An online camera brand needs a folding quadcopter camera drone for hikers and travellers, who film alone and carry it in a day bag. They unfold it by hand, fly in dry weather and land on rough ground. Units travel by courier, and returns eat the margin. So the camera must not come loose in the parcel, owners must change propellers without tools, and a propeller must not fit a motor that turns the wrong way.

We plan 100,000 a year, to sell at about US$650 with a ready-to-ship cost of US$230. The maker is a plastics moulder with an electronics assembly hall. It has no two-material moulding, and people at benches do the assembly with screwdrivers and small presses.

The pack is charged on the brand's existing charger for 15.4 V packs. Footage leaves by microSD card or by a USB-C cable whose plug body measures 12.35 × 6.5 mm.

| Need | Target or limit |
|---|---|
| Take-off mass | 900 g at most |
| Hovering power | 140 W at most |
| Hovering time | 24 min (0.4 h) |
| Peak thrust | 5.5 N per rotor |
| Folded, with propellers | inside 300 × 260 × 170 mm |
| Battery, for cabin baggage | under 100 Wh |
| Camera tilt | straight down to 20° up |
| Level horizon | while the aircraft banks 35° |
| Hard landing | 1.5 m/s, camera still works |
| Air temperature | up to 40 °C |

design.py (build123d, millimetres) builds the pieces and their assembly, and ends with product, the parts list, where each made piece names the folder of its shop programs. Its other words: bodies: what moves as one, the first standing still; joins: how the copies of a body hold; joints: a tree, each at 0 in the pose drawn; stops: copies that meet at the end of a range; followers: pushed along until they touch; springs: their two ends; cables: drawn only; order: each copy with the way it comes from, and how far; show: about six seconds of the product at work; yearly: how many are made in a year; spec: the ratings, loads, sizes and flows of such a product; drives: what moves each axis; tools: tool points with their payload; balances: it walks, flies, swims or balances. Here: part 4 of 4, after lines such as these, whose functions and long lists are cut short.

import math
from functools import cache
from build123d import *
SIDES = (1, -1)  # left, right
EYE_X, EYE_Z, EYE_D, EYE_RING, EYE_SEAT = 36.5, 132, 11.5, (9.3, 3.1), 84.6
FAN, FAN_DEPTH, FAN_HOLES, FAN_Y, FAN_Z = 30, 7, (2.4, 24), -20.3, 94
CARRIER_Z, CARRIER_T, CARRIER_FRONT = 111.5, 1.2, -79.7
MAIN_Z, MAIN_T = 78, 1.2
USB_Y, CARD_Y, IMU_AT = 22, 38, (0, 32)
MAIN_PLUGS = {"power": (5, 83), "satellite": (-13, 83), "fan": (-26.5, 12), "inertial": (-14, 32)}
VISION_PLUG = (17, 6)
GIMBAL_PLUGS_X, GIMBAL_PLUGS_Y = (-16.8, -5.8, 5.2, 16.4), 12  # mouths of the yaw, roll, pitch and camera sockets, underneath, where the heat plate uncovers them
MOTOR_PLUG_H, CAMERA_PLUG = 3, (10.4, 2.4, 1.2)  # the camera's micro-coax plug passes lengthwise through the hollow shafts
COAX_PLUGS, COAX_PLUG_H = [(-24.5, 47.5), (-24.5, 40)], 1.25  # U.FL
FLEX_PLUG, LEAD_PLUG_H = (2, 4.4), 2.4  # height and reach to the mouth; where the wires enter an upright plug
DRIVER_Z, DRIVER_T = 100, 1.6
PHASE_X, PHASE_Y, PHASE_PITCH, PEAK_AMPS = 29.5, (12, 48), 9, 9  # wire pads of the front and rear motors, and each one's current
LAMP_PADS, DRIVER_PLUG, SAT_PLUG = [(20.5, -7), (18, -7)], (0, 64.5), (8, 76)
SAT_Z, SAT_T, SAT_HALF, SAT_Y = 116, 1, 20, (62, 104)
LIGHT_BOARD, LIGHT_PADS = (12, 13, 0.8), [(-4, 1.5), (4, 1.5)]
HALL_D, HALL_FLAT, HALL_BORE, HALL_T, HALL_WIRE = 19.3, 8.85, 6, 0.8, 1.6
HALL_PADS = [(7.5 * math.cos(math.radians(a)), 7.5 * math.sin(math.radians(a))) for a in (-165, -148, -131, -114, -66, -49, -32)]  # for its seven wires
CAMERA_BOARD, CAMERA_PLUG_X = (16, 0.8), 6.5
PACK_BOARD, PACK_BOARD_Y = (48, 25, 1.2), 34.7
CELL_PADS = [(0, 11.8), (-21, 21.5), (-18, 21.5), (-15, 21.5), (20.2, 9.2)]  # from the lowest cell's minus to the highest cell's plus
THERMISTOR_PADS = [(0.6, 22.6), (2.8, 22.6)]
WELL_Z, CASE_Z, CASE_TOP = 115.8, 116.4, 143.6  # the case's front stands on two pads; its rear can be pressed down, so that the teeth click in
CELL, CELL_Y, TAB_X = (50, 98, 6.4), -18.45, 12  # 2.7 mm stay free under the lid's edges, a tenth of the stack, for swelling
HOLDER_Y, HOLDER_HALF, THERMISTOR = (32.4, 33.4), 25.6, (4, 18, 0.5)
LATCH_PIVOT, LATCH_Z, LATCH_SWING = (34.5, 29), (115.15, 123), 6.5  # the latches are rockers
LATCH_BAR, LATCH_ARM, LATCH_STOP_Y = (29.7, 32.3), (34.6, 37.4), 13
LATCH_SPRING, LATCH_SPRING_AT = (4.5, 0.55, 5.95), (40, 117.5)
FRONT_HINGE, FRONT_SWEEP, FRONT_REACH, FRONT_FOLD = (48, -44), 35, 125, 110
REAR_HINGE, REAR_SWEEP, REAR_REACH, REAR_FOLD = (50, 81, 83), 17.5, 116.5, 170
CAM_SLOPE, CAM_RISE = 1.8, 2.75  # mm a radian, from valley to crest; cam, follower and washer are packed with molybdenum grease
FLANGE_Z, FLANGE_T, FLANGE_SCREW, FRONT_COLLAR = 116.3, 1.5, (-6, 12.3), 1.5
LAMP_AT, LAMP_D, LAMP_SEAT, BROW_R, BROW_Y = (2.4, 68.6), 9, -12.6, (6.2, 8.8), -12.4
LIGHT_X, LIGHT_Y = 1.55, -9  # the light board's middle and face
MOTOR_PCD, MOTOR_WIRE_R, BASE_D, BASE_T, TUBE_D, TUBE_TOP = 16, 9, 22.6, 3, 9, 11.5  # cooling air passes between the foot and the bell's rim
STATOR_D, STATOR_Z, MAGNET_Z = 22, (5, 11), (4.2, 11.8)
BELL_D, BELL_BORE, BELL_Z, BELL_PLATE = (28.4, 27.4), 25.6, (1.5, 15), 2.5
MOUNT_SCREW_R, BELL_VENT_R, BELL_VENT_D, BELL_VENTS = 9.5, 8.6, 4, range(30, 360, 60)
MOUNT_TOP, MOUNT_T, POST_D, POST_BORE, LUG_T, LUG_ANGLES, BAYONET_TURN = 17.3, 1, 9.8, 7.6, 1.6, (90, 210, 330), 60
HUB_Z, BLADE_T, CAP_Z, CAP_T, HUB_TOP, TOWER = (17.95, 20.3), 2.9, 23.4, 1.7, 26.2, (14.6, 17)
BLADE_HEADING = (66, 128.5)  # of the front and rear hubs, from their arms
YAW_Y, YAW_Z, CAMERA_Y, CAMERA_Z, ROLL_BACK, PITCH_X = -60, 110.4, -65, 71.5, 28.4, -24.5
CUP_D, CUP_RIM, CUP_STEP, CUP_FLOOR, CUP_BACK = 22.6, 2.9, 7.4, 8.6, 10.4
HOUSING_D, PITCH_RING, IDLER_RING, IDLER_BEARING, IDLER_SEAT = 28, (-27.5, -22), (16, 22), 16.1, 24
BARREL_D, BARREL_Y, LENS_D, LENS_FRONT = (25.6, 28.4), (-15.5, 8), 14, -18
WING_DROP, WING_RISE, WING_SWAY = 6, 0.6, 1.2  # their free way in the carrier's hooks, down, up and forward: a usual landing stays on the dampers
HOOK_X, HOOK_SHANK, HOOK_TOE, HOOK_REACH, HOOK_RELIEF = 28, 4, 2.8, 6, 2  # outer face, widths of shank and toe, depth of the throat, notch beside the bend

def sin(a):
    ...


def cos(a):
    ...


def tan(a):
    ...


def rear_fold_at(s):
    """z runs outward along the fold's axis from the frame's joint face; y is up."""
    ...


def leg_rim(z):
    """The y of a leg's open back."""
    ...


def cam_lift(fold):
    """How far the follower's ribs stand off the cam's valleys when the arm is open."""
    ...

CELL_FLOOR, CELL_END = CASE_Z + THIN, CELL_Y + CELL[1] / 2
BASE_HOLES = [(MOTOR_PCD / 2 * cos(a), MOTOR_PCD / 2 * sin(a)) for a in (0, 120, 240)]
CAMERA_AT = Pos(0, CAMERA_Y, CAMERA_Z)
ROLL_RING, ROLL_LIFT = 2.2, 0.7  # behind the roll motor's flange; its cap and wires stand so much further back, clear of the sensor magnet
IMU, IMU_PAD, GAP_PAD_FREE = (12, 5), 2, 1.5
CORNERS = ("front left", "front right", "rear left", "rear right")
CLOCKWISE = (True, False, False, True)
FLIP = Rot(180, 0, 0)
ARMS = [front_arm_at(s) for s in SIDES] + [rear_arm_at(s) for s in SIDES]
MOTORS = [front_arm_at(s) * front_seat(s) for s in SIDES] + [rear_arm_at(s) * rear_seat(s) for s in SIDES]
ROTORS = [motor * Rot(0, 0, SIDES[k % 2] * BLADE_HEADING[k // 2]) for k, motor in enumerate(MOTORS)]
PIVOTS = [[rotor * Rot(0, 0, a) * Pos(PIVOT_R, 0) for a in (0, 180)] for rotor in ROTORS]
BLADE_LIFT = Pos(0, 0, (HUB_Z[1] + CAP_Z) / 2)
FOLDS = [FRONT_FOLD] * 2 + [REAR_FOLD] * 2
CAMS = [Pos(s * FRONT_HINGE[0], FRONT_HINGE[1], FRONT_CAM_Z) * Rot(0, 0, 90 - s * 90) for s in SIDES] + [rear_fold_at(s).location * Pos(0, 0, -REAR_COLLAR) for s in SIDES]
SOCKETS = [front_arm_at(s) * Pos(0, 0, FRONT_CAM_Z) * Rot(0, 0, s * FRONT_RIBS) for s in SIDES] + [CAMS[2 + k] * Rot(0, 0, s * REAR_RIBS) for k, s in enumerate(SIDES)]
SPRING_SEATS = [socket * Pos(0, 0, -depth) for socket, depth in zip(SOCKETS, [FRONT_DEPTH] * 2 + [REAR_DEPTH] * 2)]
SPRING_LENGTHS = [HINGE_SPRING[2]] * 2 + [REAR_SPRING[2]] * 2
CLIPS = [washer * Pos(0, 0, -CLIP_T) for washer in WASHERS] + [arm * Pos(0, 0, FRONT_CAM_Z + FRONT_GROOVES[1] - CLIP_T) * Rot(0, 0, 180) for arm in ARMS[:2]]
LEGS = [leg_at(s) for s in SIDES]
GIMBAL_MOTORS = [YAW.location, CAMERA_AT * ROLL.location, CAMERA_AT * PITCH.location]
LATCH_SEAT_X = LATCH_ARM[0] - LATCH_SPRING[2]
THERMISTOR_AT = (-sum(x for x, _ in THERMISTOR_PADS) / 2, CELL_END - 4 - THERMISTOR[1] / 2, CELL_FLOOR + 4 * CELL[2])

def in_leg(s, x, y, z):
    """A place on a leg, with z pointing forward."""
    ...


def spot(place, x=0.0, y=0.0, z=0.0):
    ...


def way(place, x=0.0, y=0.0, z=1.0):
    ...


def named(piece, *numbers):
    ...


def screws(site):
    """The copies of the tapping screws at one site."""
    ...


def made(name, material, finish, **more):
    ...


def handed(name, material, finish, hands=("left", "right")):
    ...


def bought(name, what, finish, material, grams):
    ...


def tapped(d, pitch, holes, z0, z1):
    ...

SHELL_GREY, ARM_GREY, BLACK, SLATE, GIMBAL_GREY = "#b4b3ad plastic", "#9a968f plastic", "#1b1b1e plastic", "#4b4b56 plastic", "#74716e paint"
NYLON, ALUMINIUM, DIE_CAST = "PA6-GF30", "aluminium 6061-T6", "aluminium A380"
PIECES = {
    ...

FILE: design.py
    **made("Motor base", ALUMINIUM, "#2a2a2c paint", threads=tapped(2, 0.4, BASE_HOLES, 0, BASE_T)),
    **made("Motor bell", ALUMINIUM, "aluminium", threads=tapped(1.6, 0.35, [(k * MOUNT_SCREW_R, 0) for k in SIDES], BELL_Z[1], BELL_Z[1] - BELL_PLATE)),
    **made("Motor shaft", "stainless steel 420", "stainless steel"), **handed("Propeller mount", NYLON, "#26262e plastic", ("clockwise", "anticlockwise")), **made("Hub cap", NYLON, "#33333c plastic"),
    **handed("Hub", NYLON, "#26262e plastic", ("clockwise", "anticlockwise")), **handed("Blade", NYLON, SLATE, ("clockwise", "anticlockwise")),
    **made("Bell spacer", "brass C360", "brass"), **made("Blade rivet", "cold-heading steel C10C", "blackened steel", set=True),
    **made("Gimbal bracket", NYLON, BLACK), **made("Gimbal guard", NYLON, BLACK), **made("Damper", "silicone", "black rubber"),
    **made("Yaw arm", DIE_CAST, "#2c2c2e paint"), **made("Yoke", DIE_CAST, GIMBAL_GREY), **made("Camera housing", DIE_CAST, GIMBAL_GREY),
    **made("Camera back", "PC-ABS", "#74716e plastic"), **made("Pitch cap", "PC-ABS", "#74716e plastic"), **made("Idler cap", "PC-ABS", "#74716e plastic"), **made("Roll cap", "PC-ABS", BLACK),
    **made("Lens bezel", ALUMINIUM, "aluminium"), **made("Gimbal hub", ALUMINIUM, "aluminium"), **made("Gimbal shaft", "stainless steel 303", "stainless steel"), **made("Idler shaft", "stainless steel 303", "stainless steel"),
    **{name: entry for board in ("Driver", "Main", "Satellite", "Pack", "Light", "Hall", "Camera") for name, entry in made(f"{board} board", "FR4", "#15171a plastic").items()},
    **made("Gap pad", "silicone", "#5aa9d6 plastic"), **made("Inertial pad", "foam", "black rubber"),
    **bought("Motor stator", "frameless brushless motor 2206 12N14P 900 rpm/V 15.4 V 9 A peak", "copper", "copper", 13),
    **bought("Motor magnets", "frameless brushless motor 2206 12N14P 900 rpm/V 15.4 V 9 A peak", "steel", "steel", 6),
    **bought("Gimbal stator", "frameless gimbal motor 1604 9N12P 20 mN m 0.8 A", "copper", "copper", 3),
    **bought("Gimbal magnets", "frameless gimbal motor 1604 9N12P 20 mN m 0.8 A", "steel", "steel", 2.4),
    **bought("Sensor magnet", "diametral ring magnet 7 x 4 x 1", "nickel", "steel", 0.2),
    **bought("Fold sleeve", "braided polyester cable sleeve 3.2 x 24", BLACK, "plastic", 0.05),
    **bought("Lead sleeve", "heat-shrink sleeve 2.6 x 3", BLACK, "plastic", 0.01),
    **bought("Shaft liner", "polyimide tube 2.85 x 0.1, 12.8 long", "amber plastic", "plastic", 0.02),
    **bought("Idler liner", "polyimide tube 2.85 x 0.1, 7 long", "amber plastic", "plastic", 0.01),
    **bought("Gimbal inner ring", "ball bearing MR74ZZ 4 x 7 x 2.5", "steel", "steel", 0.11),
    **bought("Gimbal outer ring", "ball bearing MR74ZZ 4 x 7 x 2.5", "steel", "steel", 0.22),
    **bought("Camera module", "camera module 12 MP 4K, 1/2.3 inch sensor with lens and clock, four MIPI lanes, 3.3 V 1 W", BLACK, "plastic", 9),
    **bought("Vision camera", "vision camera module VGA global shutter 8 x 8, one MIPI lane on a flex, 3.3 V 0.1 W", BLACK, "plastic", 0.6),
    **bought("Belly camera", "reflowable vision camera module VGA global shutter 8 x 8, one MIPI lane, 3.3 V 0.1 W", BLACK, "plastic", 0.6),
    **bought("Lens glass", "neutral density filter glass 23.4 x 1", "#1d1613 plastic", "glass", 1.1),
    **bought("Eye glass", "tinted window glass 9.2 x 2.4", "#101014 plastic", "glass", 0.4),
    **bought("Cell", "lithium polymer pouch cell 645098 3.85 V 3850 mAh 10C", "aluminium", "aluminium", 64.5),
    **bought("Cell thermistor", "film NTC thermistor 10k, 18 x 4 x 0.5, with leads", "amber plastic", "plastic", 0.1),
    **bought("Battery plug", "blade battery connector 6 pole 40 A: plug", BLACK, "plastic", 3.5),
    **bought("Battery socket", "blade battery connector 6 pole 40 A: socket", BLACK, "plastic", 2.5),
    **bought("Fan", "axial fan 30 x 30 x 7, 5 V 0.6 W", BLACK, "plastic", 5),
    **bought("Video processor", "video processor module 24 x 24, 4K encoder with its memory, flash, clock and regulators, 3.3 V 2 W", "nickel", "plastic", 3),
    **bought("Inertial module", "inertial sensor module 6 axis with barometer, 3.3 V", "aluminium", "aluminium", 3),
    **bought("Patch antenna", "ceramic GNSS patch antenna 25 x 25 x 4", "#d9b597 plastic", "ceramic", 9),
    **bought("Power switch", "tactile switch 4.2 x 3.2 SMD", BLACK, "plastic", 0.1),
    **bought("Leg antenna", "printed strip antenna 2.4 and 5.8 GHz, 40 x 6", BLACK, "plastic", 0.3),
    "Inner ring": {"bought": "BEARING 683"}, "Outer ring": {"bought": "BEARING 683"},
    "Motor clip": {"bought": "DIN6799 2.3"}, "Hinge clip": {"bought": "DIN6799 5"},
    "Motor screw": {"bought": "ISO7045 M2x5"}, "Mount screw": {"bought": "ISO7045 M1.6x3"},
    "Small screw": {"bought": "TAPPING 1.6x6"}, "Large screw": {"bought": "TAPPING 2x6"}, "Long screw": {"bought": "TAPPING 2x8"},
}

UP, DOWN, FRONT, BACK = [0, 0, 1], [0, 0, -1], [0, -1, 0], [0, 1, 0]
HANDS = ("left", "right")
ARM_COPIES = [f"{corner.capitalize().replace(' ', ' arm ')}-1" for corner in CORNERS]
COVER_COPIES = [copy.replace("arm", "cover") for copy in ARM_COPIES]
SPINDLES = named("Front spindle", 1, 2) + [f"Rear spindle {hand}-1" for hand in HANDS]
FOLD_SPRINGS = named("Hinge spring", 1, 2) + named("Rear hinge spring", 1, 2)
HUBS = ["Hub clockwise-1", "Hub anticlockwise-1", "Hub anticlockwise-2", "Hub clockwise-2"]
MOUNTS = [hub.replace("Hub", "Propeller mount") for hub in HUBS]
BLADES = [named("Blade clockwise", 1, 2), named("Blade anticlockwise", 1, 2), named("Blade anticlockwise", 3, 4), named("Blade clockwise", 3, 4)]
GIMBAL_AXES = ("yaw", "roll", "pitch")
GIMBAL_LINKS = ("Gimbal bracket-1", "Yaw arm-1", "Yoke-1", "Camera housing-1")
BLADE_SWING = (-108, 83)  # of a clockwise blade, until its shank meets the hub's tower
PARKED_ROTOR = (100, -105)  # the rear blades splay a little, to pass the posts
BODIES, JOINS, JOINTS, STOPS, FOLLOWERS, SPRINGS, DRIVES, ORDER = {"frame": ["Frame-1"]}, [], [], [], [], [], [], []


def put(copies, source=None, travel=30, **more):
    copies = [copies] if isinstance(copies, str) else copies
    return {"put": copies, **({"from": source, "travel": travel} if source else {}), **more}


def bearing(n, source, rings=("Outer ring", "Inner ring")):
    return put([f"{piece}-{n}" for piece in rings], source, 12)


def parked(k):
    """A propeller's blades folded side by side, to trail behind their motor when the arm is folded."""
    hand = 1 if CLOCKWISE[k] else -1
    return {f"{CORNERS[k]} blade 1": hand * -100, f"{CORNERS[k]} blade 2": hand * 80, f"{CORNERS[k]} rotor": hand * PARKED_ROTOR[k // 2] - SIDES[k % 2] * BLADE_HEADING[k // 2]}


# Arms, motors and propellers
for k, corner in enumerate(CORNERS):
    n, s, front = k + 1, SIDES[k % 2], k < 2
    arm, rotor, cam = f"{corner} arm", f"{corner} rotor", f"{corner} follower"
    one = lambda piece: f"{piece}-{n}"
    two = lambda piece: named(piece, 2 * n - 1, 2 * n)
    up, down, outward = way(MOTORS[k]), way(MOTORS[k], z=-1), way(CAMS[k])
    motor_screws = named("Motor screw", 3 * n - 2, 3 * n - 1, 3 * n)
    leg = [f"Leg {HANDS[k]}-1", f"Leg cover {HANDS[k]}-1", *map(one, ("Lamp lens", "Red lens", "Light board", "Leg antenna")), *screws(f"leg {k}"), *screws(f"back {k}")] if front else []
    hinge = [one("Hinge shim")] if front else [SPINDLES[k], one("Fold sleeve"), one("Hinge clip"), *screws(f"tang {k}"), *screws(f"pod {k}")]
    BODIES[arm] = [ARM_COPIES[k], COVER_COPIES[k], one("Motor base"), one("Motor stator"), one("Lead sleeve"), *two("Outer ring"), *motor_screws, *screws(f"cover {k}"), *leg, *hinge]
    BODIES[cam] = [one("Cam follower")]
    BODIES[rotor] = [*map(one, ("Motor bell", "Motor magnets", "Motor shaft", "Motor clip", "Push spring", "Hub cap")), MOUNTS[k], HUBS[k], *two("Bell spacer"), *two("Inner ring"), *two("Mount screw"), *two("Blade rivet")]
    JOINS += [[one("Motor stator"), one("Motor base"), "glue"], [one("Motor magnets"), one("Motor bell"), "glue"], [one("Motor shaft"), one("Motor bell"), "press"], [one("Push spring"), MOUNTS[k], "glue"]]
    JOINS += [[HUBS[k], MOUNTS[k], "snap"]]  # a sprung bayonet: pressed down 0.5 mm, turned and let up
    JOINS += [[screw, one(seat), "glue"] for seat, held in (("Motor base", motor_screws), ("Motor bell", two("Mount screw"))) for screw in held]  # thread locker
    JOINS += [[ring_copy, one(seat), how] for piece, seat, how in (("Outer ring", "Motor base", "press"), ("Inner ring", "Motor shaft", "glue")) for ring_copy in two(piece)]
    JOINS += [[one("Fold sleeve"), SPINDLES[k], "glue"], [one("Lead sleeve"), one("Motor base"), "glue"]]
    JOINS += [[rivet, HUBS[k], "stake"] for rivet in two("Blade rivet")]
    if front:
        JOINS += [[one(piece), leg[piece == "Leg antenna"], "glue"] for piece in ("Lamp lens", "Red lens", "Light board", "Leg antenna")]
    fold = {"name": f"{corner} fold", "type": "hinge", "on": "frame", "moves": arm, "at": spot(CAMS[k]), "axis": [v * s * (1 if front else -1) for v in outward], "range": [0, FOLDS[k]]}
    after = {**parked(k), **parked(k + 2), f"{CORNERS[k + 2]} fold": REAR_FOLD} if front else parked(k)
    JOINTS += [
        {**fold, "holds_by": [one("Cam follower"), SPINDLES[k]], "lifted": True, "after": after},
        {"name": f"{corner} cam", "type": "slide", "on": arm if front else "frame", "moves": cam, "at": spot(SOCKETS[k]), "axis": outward, "range": [cam_lift(FOLDS[k]) - CAM_RISE - 0.2, 0.2]},
        {"name": rotor, "type": "hinge", "on": arm, "moves": rotor, "at": spot(MOTORS[k]), "axis": up},
    ]
    STOPS += [{"joint": fold["name"], "at": at, "between": [ARM_COPIES[k], "Frame-1"] if front else [SPINDLES[k], f"Hinge housing {HANDS[k % 2]}-1"]} for at in fold["range"]]
    FOLLOWERS += [{"joint": f"{corner} cam", "between": [one("Cam follower"), SPINDLES[k]], "toward": 1}]
    SPRINGS += [{"copy": FOLD_SPRINGS[k], "from": ["frame", spot(SPRING_SEATS[k])], "to": [cam, spot(SPRING_SEATS[k], z=SPRING_LENGTHS[k])]}]
    DRIVES += [{"joint": rotor, "by": [one("Motor stator"), one("Motor magnets")], "rated": 0.04, "peak": 0.095, "speed": 54000}]
    for b, blade in enumerate(BLADES[k]):
        name = f"{corner} blade {b + 1}"
        BODIES[name] = [blade]
        swing = list(BLADE_SWING) if CLOCKWISE[k] else [-v for v in reversed(BLADE_SWING)]
        JOINTS += [{"name": name, "type": "hinge", "on": rotor, "moves": name, "at": spot(PIVOTS[k][b] * BLADE_LIFT), "axis": up, "range": swing, "holds_by": "load"}]  # free on its rivet; the spin throws it out
    # Each fold's cartridge is closed on a bench press, before it meets arm or frame
    inward, (lower_spacer, upper_spacer) = way(CAMS[k], z=-1), two("Bell spacer")
    stack = [one("Cam follower"), FOLD_SPRINGS[k]] if front else [one("Hinge shim"), one("Cam follower"), FOLD_SPRINGS[k], f"Hinge housing {HANDS[k % 2]}-1"]
    ORDER += [
        {"group": f"bell {n}", "steps": [put(one("Motor bell")), put(one("Motor shaft"), up), put(one("Motor magnets"), down), put(upper_spacer, down), put(MOUNTS[k], up), put(two("Mount screw"), up, 12)]},
        {"group": f"motor {n}", "steps": [put(one("Motor base")), bearing(2 * n - 1, down), bearing(2 * n, up), put(one("Lead sleeve"), down, 10), put(one("Motor stator"), up), put(f"@bell {n}", up), put(lower_spacer, down, 10), put(one("Motor clip"), way(ROTORS[k], -1, 0, 0), 20)]},
        {"group": f"cartridge {n}", "steps": [put(SPINDLES[k]), *(put(copy, inward, 35) for copy in (one("Fold sleeve"), *stack, one("Thrust washer"))), put(one("Hinge clip"), way(CLIPS[k], -1, 0, 0), 20)]},
        {"group": f"propeller {n}", "steps": [put(HUBS[k]), put(BLADES[k], up), put(one("Hub cap"), up), put(two("Blade rivet"), up, 12)]},
    ]
    steps = [put(ARM_COPIES[k]), put(f"@motor {n}", up), put(motor_screws, down)]
    if front:
        ORDER += [{"group": f"leg {n}", "steps": [put(leg[0]), put([one("Lamp lens"), one("Red lens")], FRONT, 10), put(one("Light board"), BACK, 15), put(f"@leg back {n}", BACK, 15), put(screws(f"back {k}"), BACK, 12)]}]
        ORDER.insert(-1, {"group": f"leg back {n}", "steps": [put(leg[1]), put(one("Leg antenna"), FRONT, 10)]})
        steps += [put(one("Hinge shim"), UP, 12)]
    else:
        steps += [put(f"@cartridge {n}", DOWN), put(screws(f"tang {k}"), DOWN), put(COVER_COPIES[k], DOWN), put(screws(f"cover {k}"), UP, 12), put(screws(f"pod {k}"), DOWN, 12)]
    ORDER += [{"group": f"arm {n}", "steps": steps}]

# Gimbal
BODIES["yaw link"] = ["Yaw arm-1", "Roll cap-1"]
BODIES["roll link"] = ["Yoke-1", "Pitch cap-1", "Idler cap-1", "Gimbal outer ring-7"]
BODIES["pitch link"] = ["Camera housing-1", "Camera module-1", "Camera board-1", "Camera back-1", "Lens bezel-1", "Lens glass-1", "Idler shaft-1", "Idler liner-1", "Gimbal inner ring-7"]
GIMBAL_RINGS = ("Gimbal outer ring", "Gimbal inner ring")

for k, (axis, reach) in enumerate(zip(GIMBAL_AXES, ([-100, 100], [-45, 45], [-30, 90]))):  # the controller's ranges; the stops lie beyond them
    n, on, moves = k + 1, f"{GIMBAL_AXES[k - 1]} link" if k else "frame", f"{axis} link"
    one = lambda piece: f"{piece}-{n}"
    two = lambda piece: named(piece, 2 * n - 1, 2 * n)
    BODIES[on] += [one("Gimbal hub"), one("Gimbal stator"), one("Hall board"), *two("Gimbal outer ring")]
    BODIES[moves] += [one("Gimbal magnets"), one("Gimbal shaft"), one("Shaft liner"), one("Sensor magnet"), *two("Gimbal inner ring")]
    bonded = [("Gimbal hub", GIMBAL_LINKS[k]), ("Gimbal stator", one("Gimbal hub")), ("Hall board", one("Gimbal hub")), ("Gimbal magnets", GIMBAL_LINKS[n]), ("Gimbal shaft", GIMBAL_LINKS[n]), ("Sensor magnet", one("Gimbal shaft")), ("Shaft liner", one("Gimbal shaft"))]  # each magnet's zero is learnt against the stops
    JOINS += [[one(piece), seat, "glue"] for piece, seat in bonded]
    JOINS += [[ring_copy, one(seat), how] for piece, seat, how in zip(GIMBAL_RINGS, ("Gimbal hub", "Gimbal shaft"), ("press", "glue")) for ring_copy in two(piece)]
    JOINTS += [{"name": f"gimbal {axis}", "type": "hinge", "on": on, "moves": moves, "at": spot(GIMBAL_MOTORS[k]), "axis": way(GIMBAL_MOTORS[k]), "range": reach}]
    DRIVES += [{"joint": f"gimbal {axis}", "by": [one("Gimbal stator"), one("Gimbal magnets")], "rated": 0.01, "peak": 0.02, "speed": 120}]
    inward, outward = way(GIMBAL_MOTORS[k]), way(GIMBAL_MOTORS[k], z=-1)
    ORDER += [
        {"group": f"{axis} stator", "steps": [put(one("Gimbal hub")), bearing(2 * n - 1, outward, GIMBAL_RINGS), bearing(2 * n, inward, GIMBAL_RINGS), put(one("Gimbal stator"), inward), put(one("Hall board"), outward)]},
        {"group": f"{axis} shaft", "steps": [put(one("Gimbal shaft")), put(one("Shaft liner"), inward), put(one("Sensor magnet"), outward)]},
    ]
JOINS += [[f"{piece}-1", seat, "glue"] for piece, seat in (("Camera module", GIMBAL_LINKS[3]), ("Camera back", GIMBAL_LINKS[3]), ("Lens bezel", GIMBAL_LINKS[3]), ("Lens glass", "Lens bezel-1"), ("Pitch cap", "Yoke-1"), ("Idler cap", "Yoke-1"), ("Roll cap", "Yaw arm-1"))]
JOINS += [["Idler shaft-1", GIMBAL_LINKS[3], "glue"], ["Idler liner-1", "Idler shaft-1", "glue"], ["Gimbal inner ring-7", "Idler shaft-1", "glue"], ["Gimbal outer ring-7", "Yoke-1", "press"]]
JOINS += [["Camera module-1", "Camera board-1", "solder"]]
JOINS += [[damper, plate_copy, "snap"] for damper in named("Damper", 1, 2, 3, 4) for plate_copy in (GIMBAL_LINKS[0], "Nose carrier-1")]  # rubber heads pushed through the holes
LEFT, RIGHT = [1, 0, 0], [-1, 0, 0]
ORDER += [
    {"group": "sensor", "steps": [put("Camera board-1"), put("Camera module-1", FRONT)]},
    {"group": "camera", "steps": [put(GIMBAL_LINKS[3]), put("Gimbal magnets-3", RIGHT), put("@sensor", BACK), put("Camera back-1", BACK), put("Lens bezel-1", FRONT), put("Lens glass-1", FRONT)]},
    {"group": "idler shaft", "steps": [put("Idler shaft-1"), put("Idler liner-1", LEFT)]},
    {"group": "yoke", "steps": [put("Yoke-1"), put("Gimbal magnets-2", BACK), bearing(7, LEFT, GIMBAL_RINGS), put("@camera", FRONT, 40), put("@pitch stator", RIGHT), put("@pitch shaft", RIGHT), put("@idler shaft", LEFT), put("Pitch cap-1", RIGHT), put("Idler cap-1", LEFT)]},
    {"group": "yaw arm", "steps": [put("Yaw arm-1"), put("Gimbal magnets-1", UP), put("@yoke", DOWN, 40), put("@roll stator", BACK), put("@roll shaft", BACK), put("Roll cap-1", BACK)]},
    {"group": "gimbal", "steps": [put(GIMBAL_LINKS[0]), put("Gimbal guard-1", FRONT), put(screws("guard"), FRONT, 12), put(named("Damper", 1, 2, 3, 4), UP, 15), put("@yaw arm", DOWN), put("@yaw stator", UP), put("@yaw shaft", UP)]},
]

# Battery and its latches
CELLS = named("Cell", 1, 2, 3, 4)
BODIES["battery"] = ["Battery case-1", "Battery lid-1", *CELLS, "Cell thermistor-1", "Tab holder-1", "Pack board-1", "Battery socket-1"]
JOINS += [["Cell thermistor-1", CELLS[-1], "glue"], ["Tab holder-1", "Battery case-1", "glue"]]
JOINS += [["Battery lid-1", "Battery case-1", "weld"], ["Battery socket-1", "Pack board-1", "solder"], *([a, b, "glue"] for a, b in zip(["Battery case-1", *CELLS], CELLS))]
for k, s in enumerate(SIDES):
    name, latch = f"{HANDS[k]} latch", f"Latch {HANDS[k]}-1"
    BODIES[name] = [latch]
    JOINTS += [{"name": name, "type": "hinge", "on": "frame", "moves": name, "at": [s * LATCH_PIVOT[0], LATCH_PIVOT[1], sum(LATCH_Z) / 2], "axis": [0, 0, s], "range": [0, LATCH_SWING]}]
    STOPS += [{"joint": name, "at": at, "between": [latch, "Top shell-1"]} for at in (0, LATCH_SWING)]
    SPRINGS += [{"copy": f"Latch spring-{k + 1}", "from": ["frame", [s * LATCH_SEAT_X, *LATCH_SPRING_AT]], "to": [name, [s * LATCH_ARM[0], *LATCH_SPRING_AT]]}]
JOINTS += [{"name": "battery", "type": "slide", "on": "frame", "moves": "battery", "at": [0, CELL_Y, CASE_Z], "axis": UP, "range": [0, 40], "comes_out": True, "after": {f"{hand} latch": LATCH_SWING for hand in HANDS}, "holds_by": ["Latch left-1", "Battery case-1"]}]

# Body
JOINS += [[f"{piece}-{n}", seat, "glue"] for n in (1, 2) for piece, seat in (("Eye ring", "Nose fascia-1"), ("Eye glass", "Nose fascia-1"), ("Vision camera", "Nose carrier-1"))]
JOINS += [[copy, "Heat plate-1", "glue"] for copy in ("Range window-1", "Gap pad-1")]
JOINS += [[camera, "Main board-1", "solder"] for camera in named("Belly camera", 1, 2)]
JOINS += [["Inertial pad-1", "Main board-1", "glue"], ["Inertial module-1", "Inertial pad-1", "glue"], ["Fan-1", "Frame-1", "glue"]]
JOINS += [[spring, "Top shell-1", "glue"] for spring in named("Eject spring", 1, 2)]
JOINS += [[f"{piece}-1", f"{board} board-1", "solder"] for piece, board in (("Video processor", "Main"), ("Battery plug", "Driver"), ("Patch antenna", "Satellite"), ("Power switch", "Satellite"))]
ORDER += [
    {"group": "main board", "steps": [put("Main board-1"), put(["Video processor-1", *named("Belly camera", 1, 2)], DOWN), put("Inertial pad-1", UP), put("Inertial module-1", UP)]},
    {"group": "driver board", "steps": [put("Driver board-1"), put("Battery plug-1", UP)]},
    {"group": "satellite board", "steps": [put("Satellite board-1"), put(["Patch antenna-1", "Power switch-1"], UP)]},
    {"group": "heat plate", "steps": [put("Heat plate-1"), put(["Range window-1", "Gap pad-1"], UP)]},
    {"group": "fascia", "steps": [put("Nose fascia-1"), put(named("Eye ring", 1, 2), FRONT, 10), put(named("Eye glass", 1, 2), FRONT, 10)]},
    {"group": "nose", "steps": [put("Nose carrier-1"), put(named("Vision camera", 1, 2), BACK, 15), put("@fascia", FRONT), put(screws("fascia"), BACK, 12)]},
    *({"group": f"{hand} latch", "steps": [put(f"Latch {hand}-1"), put(f"Latch spring-{k + 1}", (RIGHT, LEFT)[k], 15)]} for k, hand in enumerate(HANDS)),
    {"group": "top shell", "steps": [put("Top shell-1"), put("@left latch", DOWN), put("@right latch", DOWN), put(named("Latch plate", 1, 2), DOWN), put(screws("latch"), DOWN, 12), put("Power button-1", DOWN), put("@satellite board", DOWN), put(screws("satellite"), DOWN, 12)]},
    {"group": "pack board", "steps": [put("Pack board-1"), put("Battery socket-1", BACK)]},
    {"group": "battery", "steps": [put("Battery case-1"), *(put(cell, UP, 40) for cell in CELLS), put("Cell thermistor-1", UP), put("Tab holder-1", UP, 40), put("@pack board", UP, 40), put("Battery lid-1", UP)]},
    put("Frame-1"), put(["Rear post left-1", "Rear post right-1"], DOWN), put(screws("post"), UP, 60),
]
for k in (2, 3):
    ORDER += [put(f"@arm {k + 1}", way(CAMS[k]), 40), put(screws("housing")[2 * k - 4:2 * k - 2], DOWN, 12)]
for k in (0, 1):
    n = k + 1
    ORDER += [put(f"@arm {n}", path=[[0, 0, -9], way(ARMS[k], 40, 0, 0)]), put(f"@cartridge {n}", UP, 40), put(screws("flange")[2 * k:2 * k + 2], UP), put(f"Hinge clip-{n + 4}", path=[way(ARMS[k], 7, 0, 0), [0, 0, -30]])]
    ORDER += [put(COVER_COPIES[k], DOWN), put(screws(f"cover {k}"), UP, 12), put(f"@leg {n}", DOWN, 20), put(screws(f"leg {k}"), DOWN, 12)]
# The nose's flexes are plugged in from above before the driver board covers their sockets, the gimbal's leads from below before the heat plate does
# The gimbal is slid forward into the carrier's hooks, and then lifted until its dampers' noses are through
HOOK_ON = [[0, 0, -4], [0, HOOK_REACH - WING_SWAY + 0.5, 0], [0, 0, -60]]
ORDER += [
    put("@main board", UP, 70), put(screws("main"), UP, 60), put("Fan-1", UP, 60), put("@nose", UP, 40), put(screws("carrier"), UP, 40), put("@gimbal", path=HOOK_ON),
    put("@driver board", UP, 50), put(screws("driver"), UP, 40), put("@heat plate", DOWN), put(screws("heat"), DOWN, 12),
    put("@top shell", UP, 60), put(screws("shell"), DOWN, 50), put(named("Eject spring", 1, 2), UP, 50), *(put(f"Push spring-{k + 1}", way(MOTORS[k])) for k in range(4)),
    put("@battery", UP, 50),
    *(put(f"@propeller {k + 1}", way(MOTORS[k]), 20, turn={"at": spot(MOTORS[k]), "axis": way(MOTORS[k]), "angle": -BAYONET_TURN if CLOCKWISE[k] else BAYONET_TURN}) for k in range(4)),
]


# ---------------------------------------------------------------- Wiring
PHASE_WIRE, LAMP_WIRE, COAX, LEAD, TAP_WIRE, FLEX_T, STRAP_T = 1, 0.9, 0.8, 0.8, 0.5, 0.2, 0.3
GIMBAL_WIRE, CAMERA_STRAND, SENSOR_WIRE = 0.4, 0.6, 0.3  # 32 AWG; six 46 AWG micro-coax twisted round a plain 38 AWG supply wire of the same diameter; the thermistor's leads
BEND = 3.7  # radius of every bend, in diameters
MAIN_TOP, DRIVER_TOP, FLEX_WAY = MAIN_Z + MAIN_T, DRIVER_Z + DRIVER_T, (-11.6, 113.7)  # the nose's flexes and the gimbal's wires rise behind the fan and run forward over the carrier


def points(place, *spots):
    return [(place * Pos(*p)).position for p in spots]


def cable(d, finish, *stretches, side=1):
    """A cable along the corners of its stretches, each (body, points); on the right side it is mirrored."""
    route = [(body, Vector(p)) for body, spots in stretches for p in spots]
    through = [(*route[0], route[1][1] - route[0][1])]
    for (_, before), (body, here), (_, after) in zip(route, route[1:], route[2:]):
        a, b = (here - before).normalized(), (after - here).normalized()
        half = a.get_angle(b) / 2
        back, middle = BEND * d * tan(half), here + (b - a) * (BEND * d * (1 / cos(half) - 1) / max((b - a).length, 1e-9))
        through += [(body, here, a)] if half < 0.1 else [(body, here - a * back, a), *[(body, middle, a + b)] * (half > 20), (body, here + b * back, b)]
    through += [(*route[-1], route[-1][1] - route[-2][1])]
    mirrored = lambda v: [round(side * v.X, 4), round(v.Y, 4), round(v.Z, 4)]
    return {"d": d, "finish": finish, "through": [[body, mirrored(p), mirrored(heading.normalized())] for body, p, heading in through]}


def alongside(start, spine):
    """The corners of a wire that starts beside a bundle's first point and keeps its place in the bundle."""
    spine, wire = [Vector(p) for p in spine], [start]
    for before, here, after in zip(spine, spine[1:], [*spine[2:], 2 * spine[-1] - spine[-2]]):
        along = (here - before).normalized()
        mitre = along + (after - here).normalized()
        wire.append(wire[-1] + along * ((here - wire[-1]).dot(mitre) / along.dot(mitre)))
    return wire


def into_motor(seat, angle):
    """Up through the pod and the motor's foot to the winding."""
    x, y = 0.65 * cos(angle) - MOTOR_WIRE_R, 0.65 * sin(angle)
    return points(seat, (x, y, -7.5), (x, y, STATOR_Z[0] - 1.2))


def from_pad(x, y, z, *then):
    """Up from a pad of the driver board."""
    return [(x, y, DRIVER_TOP), (x, y, z), *then]


def front_loom(k):
    """Three phases, two lamp wires and the antenna's coax: over the fold, down its spindle and flat along the arm."""
    (x, y), arm, body, s = FRONT_HINGE, ARMS[0], f"{CORNERS[k]} arm", SIDES[k]
    spine = [(x, y, FLANGE_Z), (x, y, 122.8), (34.6, y, 122.8), (34.6, -16, 114.6)]
    floor, light = 90.4, in_leg(1, LIGHT_X, LIGHT_Y + LIGHT_BOARD[2], LAMP_AT[1])

    def wire(d, finish, source, angle, lane, height, end):
        bore = (1.08 * cos(angle), 1.08 * sin(angle))
        over = alongside(points(arm, (*bore, FLANGE_Z))[0], spine)[::-1]
        along = points(arm, (*bore, 95), (*bore, floor), (12, lane, floor), (34, lane, floor), (92, lane, height))
        return cable(d, finish, ("frame", [*source, *over]), (body, [*along, *end]), side=s)

    phases = [(-1, 106.6, 210, -3.6, 180), (0, 107.8, 270, -4.6, 300), (1, 109, 330, -2.6, 60)]
    loom = [wire(PHASE_WIRE, "black rubber", from_pad(PHASE_X, PHASE_Y[0] + n * PHASE_PITCH, z, (32.4 - n * 0.4, -7, z + 0.6)), angle, lane, 84.5, points(arm, (104, lane + 3.6, 84.5)) + into_motor(MOTORS[0], turn)) for n, z, angle, lane, turn in phases]
    # Both legs have the same light board, so its plus lies inboard on the left and outboard on the right
    for (px, py), (lx, lz), z, angle, lane, finish in zip(LAMP_PADS, LIGHT_PADS[::s], (111.6, 112.8), (30, 90)[::s], (2.6, 4.6)[::s], ("red rubber", "black rubber")):
        pad = points(light, (lx, lz, 0))[0]
        in_pod = points(arm, (111, lane / 2 - 1.4, 77.4)) + points(LEGS[0], (pad.X - LEGS[0].position.X, 1.4 + lane / 2, 77.4))
        loom += [wire(LAMP_WIRE, finish, from_pad(px, py, z, (32 + lane / 2, -7, z + 0.6)), angle, lane, 80.5, [*in_pod, *(pad + step for step in ((0, 3.5, 7.3), (0, 3.5, 0), (0, 0, 0)))])]
    px, py = COAX_PLUGS[k]
    from_radio = [(s * px, py, MAIN_TOP + COAX_PLUG_H), (s * px, py, 90), (31, 2, 92), (33.4, -12, 96), (35.2, -12, 111)]
    to_antenna = points(arm, (111, -1.3, 77.2)) + points(LEGS[0], (-4.2, 1.6, 77.2), (-4.2, -4.7, 77.2), (-3.9, leg_rim(56) - 1.2, 56), (-2, leg_rim(48) - 1, 48))
    return loom + [wire(COAX, "grey rubber", from_radio, 150, 3.6, 81.4, to_antenna)]


def rear_loom(k):
    """Three phases: back along the shoulder, outward through the spindle and under the arm's screws."""
    fold, arm, loom = rear_fold_at(1).location, ARMS[2], []
    inboard = points(fold, (0, 0, -8), (0, 0, -33), (0, 12, -33)) + [(PHASE_X, 66, 107.5)]
    outboard = points(fold, (0, 0, 0), (0, 0, 6)) + points(arm, (17, -3.1, 80), (34, -3.3, 83), (92, 0, 87.5))
    for n, z, angle, turn in ((-1, 108.6, 270, 0), (0, 107.4, 30, 120), (1, 106.2, 150, 240)):
        first, second = points(fold, *((0.65 * cos(angle), 0.65 * sin(angle), t) for t in (-8, 0)))
        in_body = from_pad(PHASE_X, PHASE_Y[1] + n * PHASE_PITCH, z, *alongside(first, inboard)[::-1])
        loom += [cable(PHASE_WIRE, "black rubber", ("frame", in_body), (f"{CORNERS[k]} arm", alongside(second, outboard) + into_motor(MOTORS[2], turn)), side=SIDES[k % 2])]
    return loom


def gimbal_loom():
    """Seven round wires to each Hall board and three strands to the camera board. They lie side by side on the flat and twist loosely in the hollow shafts,
    whose liners they fill to 41 % at most; the wires' bare ends are threaded through and soldered before the caps go on."""
    (rise, over), notch, loom = FLEX_WAY, ROLL_BACK + ROLL_RING + ROLL_LIFT + 0.45, []
    rim = lambda n, count: (1.05 * cos(360 * n / count), 1.05 * sin(360 * n / count))
    core = lambda n: (0.35 * cos(120 * n + 90), 0.35 * sin(120 * n + 90))

    def from_plug(x, height, lane, twist=0):
        """A motor socket's first pin lies toward +x, so its lead makes a half twist on the way to its lanes."""
        z = MAIN_Z - height / 2
        return [(x, GIMBAL_PLUGS_Y, z), (x, GIMBAL_PLUGS_Y - 4, z), (x + 0.7 * (lane - x), -2, z + twist), (lane, -6, z), (lane, rise, z), (lane, rise, over), (lane, YAW_Y + 16, over)]

    def through_yaw(start, bore, side, band, lane):
        """Down the yaw shaft and round one side of the yaw arm to the roll cap's notch."""
        x, y = bore[0], YAW_Y + bore[1]
        arm = [(side * 3 + band, -50, 98.6), (side * 6.7, -44 + band, 94 + band), (side * 6.7, CAMERA_Y + notch, 91 + band), (lane, CAMERA_Y + notch, 85.5), (lane, CAMERA_Y + notch, 80)]
        return [("frame", [*start, (x, y, over), (x, y, YAW_Z)]), ("yaw link", [(x, y, YAW_Z - CUP_BACK + 2), (x, y, 98.6), *arm])]

    def through_roll(bore, side, band, end):
        """Forward through the roll shaft and over the yoke's arm to a cap's notch."""
        x, z = bore
        yoke = [(x, 21, z), (x, 17.1, z), (side * 9, 17.3, 7.8 + band / 2), (end, 16.5 + band, 7.2), (end, 16.5 + band, -band), (end, 8.5, -band)]
        return [("yaw link", points(CAMERA_AT, (x, notch, z), (x, ROLL_BACK - 2, z))), ("roll link", points(CAMERA_AT, *yoke))]

    for n, (u, v) in enumerate(HALL_PADS):
        band, to_pad = (n - 3) * 0.45, lambda k, height: points(GIMBAL_MOTORS[k] * FLIP, (u, v, height), (u, v, HALL_T))
        yaw, roll, pitch = (from_plug(x + 3 - n, MOTOR_PLUG_H, lane + band, band) for x, lane in zip(GIMBAL_PLUGS_X, (-4.2, -1, 2.2)))
        wires = [
            [("frame", [*yaw, (math.copysign(3.6, u) + band, YAW_Y + 4, over), *to_pad(0, over - YAW_Z)])],
            [*through_yaw(roll, rim(n + 4, 14), -1, band, band - 2.3), ("yaw link", to_pad(1, notch - ROLL_BACK))],
            [*through_yaw(pitch, rim(n - 3, 14), 1, band, band + 0.85), *through_roll(rim(n, 7), -1, band, PITCH_RING[0] - 0.45), ("roll link", to_pad(2, PITCH_X - PITCH_RING[0] + 0.45))],
        ]
        loom += [cable(GIMBAL_WIRE, "black rubber", *wire) for wire in wires]
    for n in range(3):
        band, (y, z), idler, mouth = (n - 1) * 0.65, core(n), IDLER_RING[1] + 0.45, BARREL_Y[1] + CAMERA_BOARD[1] + CAMERA_PLUG[2] / 2
        start = from_plug(GIMBAL_PLUGS_X[3] + 2.8 * (n - 1), CAMERA_PLUG[2], 4.8 + band)
        in_camera = points(CAMERA_AT, (14, y, z), (9.8, y, z), (9.8, mouth, 2 * (n - 1)), (CAMERA_PLUG_X, mouth, 2 * (n - 1)))
        strand = [*through_yaw(start, core(n), 1, band + 0.3, band + 3), *through_roll(core(n), 1, band, idler), ("roll link", points(CAMERA_AT, (idler, y, z), (IDLER_BEARING + 2, y, z))), ("pitch link", in_camera)]
        loom += [cable(CAMERA_STRAND, "grey rubber", *strand)]
    return loom


def body_leads():
    """Between the boards, and from the main board to the fan, the inertial module and the two forward cameras."""
    (rise, over), (height, mouth), run = FLEX_WAY, FLEX_PLUG, lambda d, finish, spots, side=1: cable(d, finish, ("frame", spots), side=side)
    down_to = lambda name, z, dx=0: [(MAIN_PLUGS[name][0] + dx, MAIN_PLUGS[name][1], h) for h in (z, MAIN_TOP + LEAD_PLUG_H)]
    low, (x, y), eye = MAIN_TOP + height / 2, VISION_PLUG, CARRIER_FRONT + CARRIER_T + 4
    row = lambda count, pitch: [((k - (count - 1) / 2) * pitch, "black rubber" if k else "red rubber") for k in range(count)]
    (power_x, power_y), (sat_x, sat_y) = DRIVER_PLUG, SAT_PLUG
    leads = [
        *(run(LEAD, finish, [(power_x + dx, power_y, DRIVER_TOP + LEAD_PLUG_H), (power_x + dx, power_y, 109.5), (power_x + dx, 73, 109.5), *down_to("power", 94, dx)]) for dx, finish in row(10, 1.25)),
        # The satellite lead's loop lets the top shell stand 60 mm off while it is plugged in
        *(run(LEAD, finish, [(sat_x + dx, sat_y, SAT_Z - LEAD_PLUG_H), (sat_x + dx, sat_y, 110.5), (sat_x + dx, 103, 109), (dx + 2, 103, 99), (dx - 13, 73, 104), (dx - 13, 73, 91), *down_to("satellite", 89, dx)]) for dx, finish in row(8, 1)),
        *(run(LEAD, finish, [(dx - 8.5, FAN_Y + FAN_DEPTH, 80.4), (dx - 8.5, -9, 80.4), (dx - 15, -1, 86), *down_to("fan", 89, dx)]) for dx, finish in row(2, 1)),
        run(FLEX_T, "amber plastic", [(MAIN_PLUGS["inertial"][0] + mouth, IMU_AT[1], low), *((IMU_AT[0] - IMU[0] / 2 - gap, IMU_AT[1], z) for gap, z in ((1.5, low), (1.5, 84), (0, 84)))]),
    ]
    to_eye = [(x, y - mouth, low), (x, -8, low), (19, rise - 1, low), (19, rise - 1, over), (29, -17, over), (29.5, -58.5, over), (32, -62, over), (33.5, -68, EYE_Z), (EYE_X, eye + 2, EYE_Z), (EYE_X, eye, EYE_Z)]
    return leads + [run(FLEX_T, "amber plastic", to_eye, s) for s in SIDES]


def cell_leads():
    """Three links put the cells in series; a tap from each link, the two end straps (5 wide) and the thermistor's leads go through the tab holder to the pack board."""
    middle, lane, tap_lane, (low, *taps, high) = lambda n: CELL_FLOOR + (n + 0.5) * CELL[2], CELL_END + 1.2, CELL_END + 1.55, CELL_PADS
    run = lambda d, finish, spots, pad: cable(d, finish, ("battery", [*spots, *((-x, y, CELL_FLOOR + z) for x, z in pad for y in (spots[-1][1], PACK_BOARD_Y))]))
    leads = [run(STRAP_T, "nickel", [(-TAB_X, CELL_END, middle(n)), (-TAB_X, lane, middle(n)), (-pad[0], lane, middle(n))], [pad]) for n, pad in ((0, low), (3, high))]
    detours = [[(-taps[0][0], middle(0.5))], [(-6, middle(1.8)), (-taps[1][0], middle(1.8))], []]
    for n, x in enumerate((TAB_X, -TAB_X, TAB_X)):
        leads += [run(STRAP_T, "nickel", [(x, y, middle(n + k)) for y, k in ((CELL_END, 0), (lane, 0), (lane, 1), (CELL_END, 1))], [])]
        leads += [run(TAP_WIRE, "white rubber", [(u, tap_lane, z) for u, z in ((x, middle(n + 0.5)), *detours[n])], [taps[n]])]
    x, y, z = THERMISTOR_AT
    return leads + [run(SENSOR_WIRE, "amber plastic", [(-pad[0], v, z + THERMISTOR[2] / 2) for v in (y + THERMISTOR[1] / 2, lane)], [pad]) for pad in THERMISTOR_PADS]


def spin(turns):
    return {f"{corner} rotor": turns * (-360 if clockwise else 360) for corner, clockwise in zip(CORNERS, CLOCKWISE)}


def stowed(turns):
    """All blades parked after so many turns of the rotors."""
    return {joint: angle + spin(turns).get(joint, 0) for k in range(4) for joint, angle in parked(k).items()}


product = {
    "name": "Folding camera quadcopter",
    "yearly": 100000,
    "pieces": PIECES,
    "bodies": BODIES,
    "joins": JOINS,
    "joints": JOINTS,
    "stops": STOPS,
    "followers": FOLLOWERS,
    "springs": SPRINGS,
    "drives": DRIVES,
    "tools": [{"on": "Lens glass-1", "at": [0, CAMERA_Y + LENS_FRONT, CAMERA_Z], "payload_kg": 0}],
    "balances": True,
    # Rails: VBAT, 15.4 V, 37 A peak: four cells, the pack board's 40 A fuse and its switches, the blade connector, the driver board; its lead takes 1 A on to the main board.
    #   +3V3, 2 A: a converter on the driver board for the speed controllers, one on the main board for logic, cameras and sensors. +5V, 2 A: main board, for the fan.
    # Rotor motors, 9 A peak each: three half bridges on the driver board, three 22 AWG wires through the fold's spindle; sensorless, no brakes.
    # Leg lamps, 15 mA each: the driver board's lamp switch, two wires in each front arm. Antennas: the main board's radio, one coax in each front arm.
    # Gimbal motors, 0.8 A peak each: a DRV8313 on the main board; their Hall sensors: the flight controller's analogue inputs; both by a seven-wire lead with a keyed 1 A plug to each Hall board.
    # Camera: four MIPI lanes, clock and control by two strands of micro-coax to the video processor; the camera's gyro: the third strand, to the flight controller.
    #   Its +3V3, 0.3 A: the three strands' 38 AWG middle wires side by side, and back by the shields.
    # Forward cameras: one lane each by a flex to the video processor; belly cameras and range sensor: on the main board. The video processor writes the card and feeds the radio and USB.
    # Inertial module: a flex to the main board. Fan: two wires from +5V. Cell thermistor: two leads to the pack board.
    # Satellite receiver, compass and power button: the eight-wire lead. The button puts the pack's plus on WAKE, which boots the pack's monitor and tells its gauge, whose switches cut all drives.
    "cables": [*front_loom(0), *front_loom(1), *rear_loom(2), *rear_loom(3), *gimbal_loom(), *body_leads(), *cell_leads()],
    "order": ORDER,
    "show": [
        {"move": {**spin(2), "gimbal yaw": 50, "gimbal roll": 20}, "seconds": 0.8, "steady": True},
        {"move": {**spin(5), "gimbal yaw": -50, "gimbal roll": -20}, "seconds": 1.2, "steady": True},
        {"move": {**spin(8), "gimbal yaw": 0, "gimbal roll": 0, "gimbal pitch": 85}, "seconds": 1.2, "steady": True},
        {"move": {**spin(10), "gimbal pitch": 0}, "seconds": 0.8, "steady": True},
        {"move": stowed(10), "seconds": 0.8},
        {"move": {f"{corner} fold": REAR_FOLD for corner in CORNERS[2:]}, "seconds": 1.2},
        {"move": {f"{corner} fold": FRONT_FOLD for corner in CORNERS[:2]}, "seconds": 1},
    ],
    "spec": {"grams": 900, "volts": 15.4, "watts": 140, "run_hours": 0.4, "loads": [{"on": hub, "newtons": 5.5, "way": way(motor), "at": spot(motor, z=CAP_Z)} for hub, motor in zip(HUBS, MOTORS)]},
}
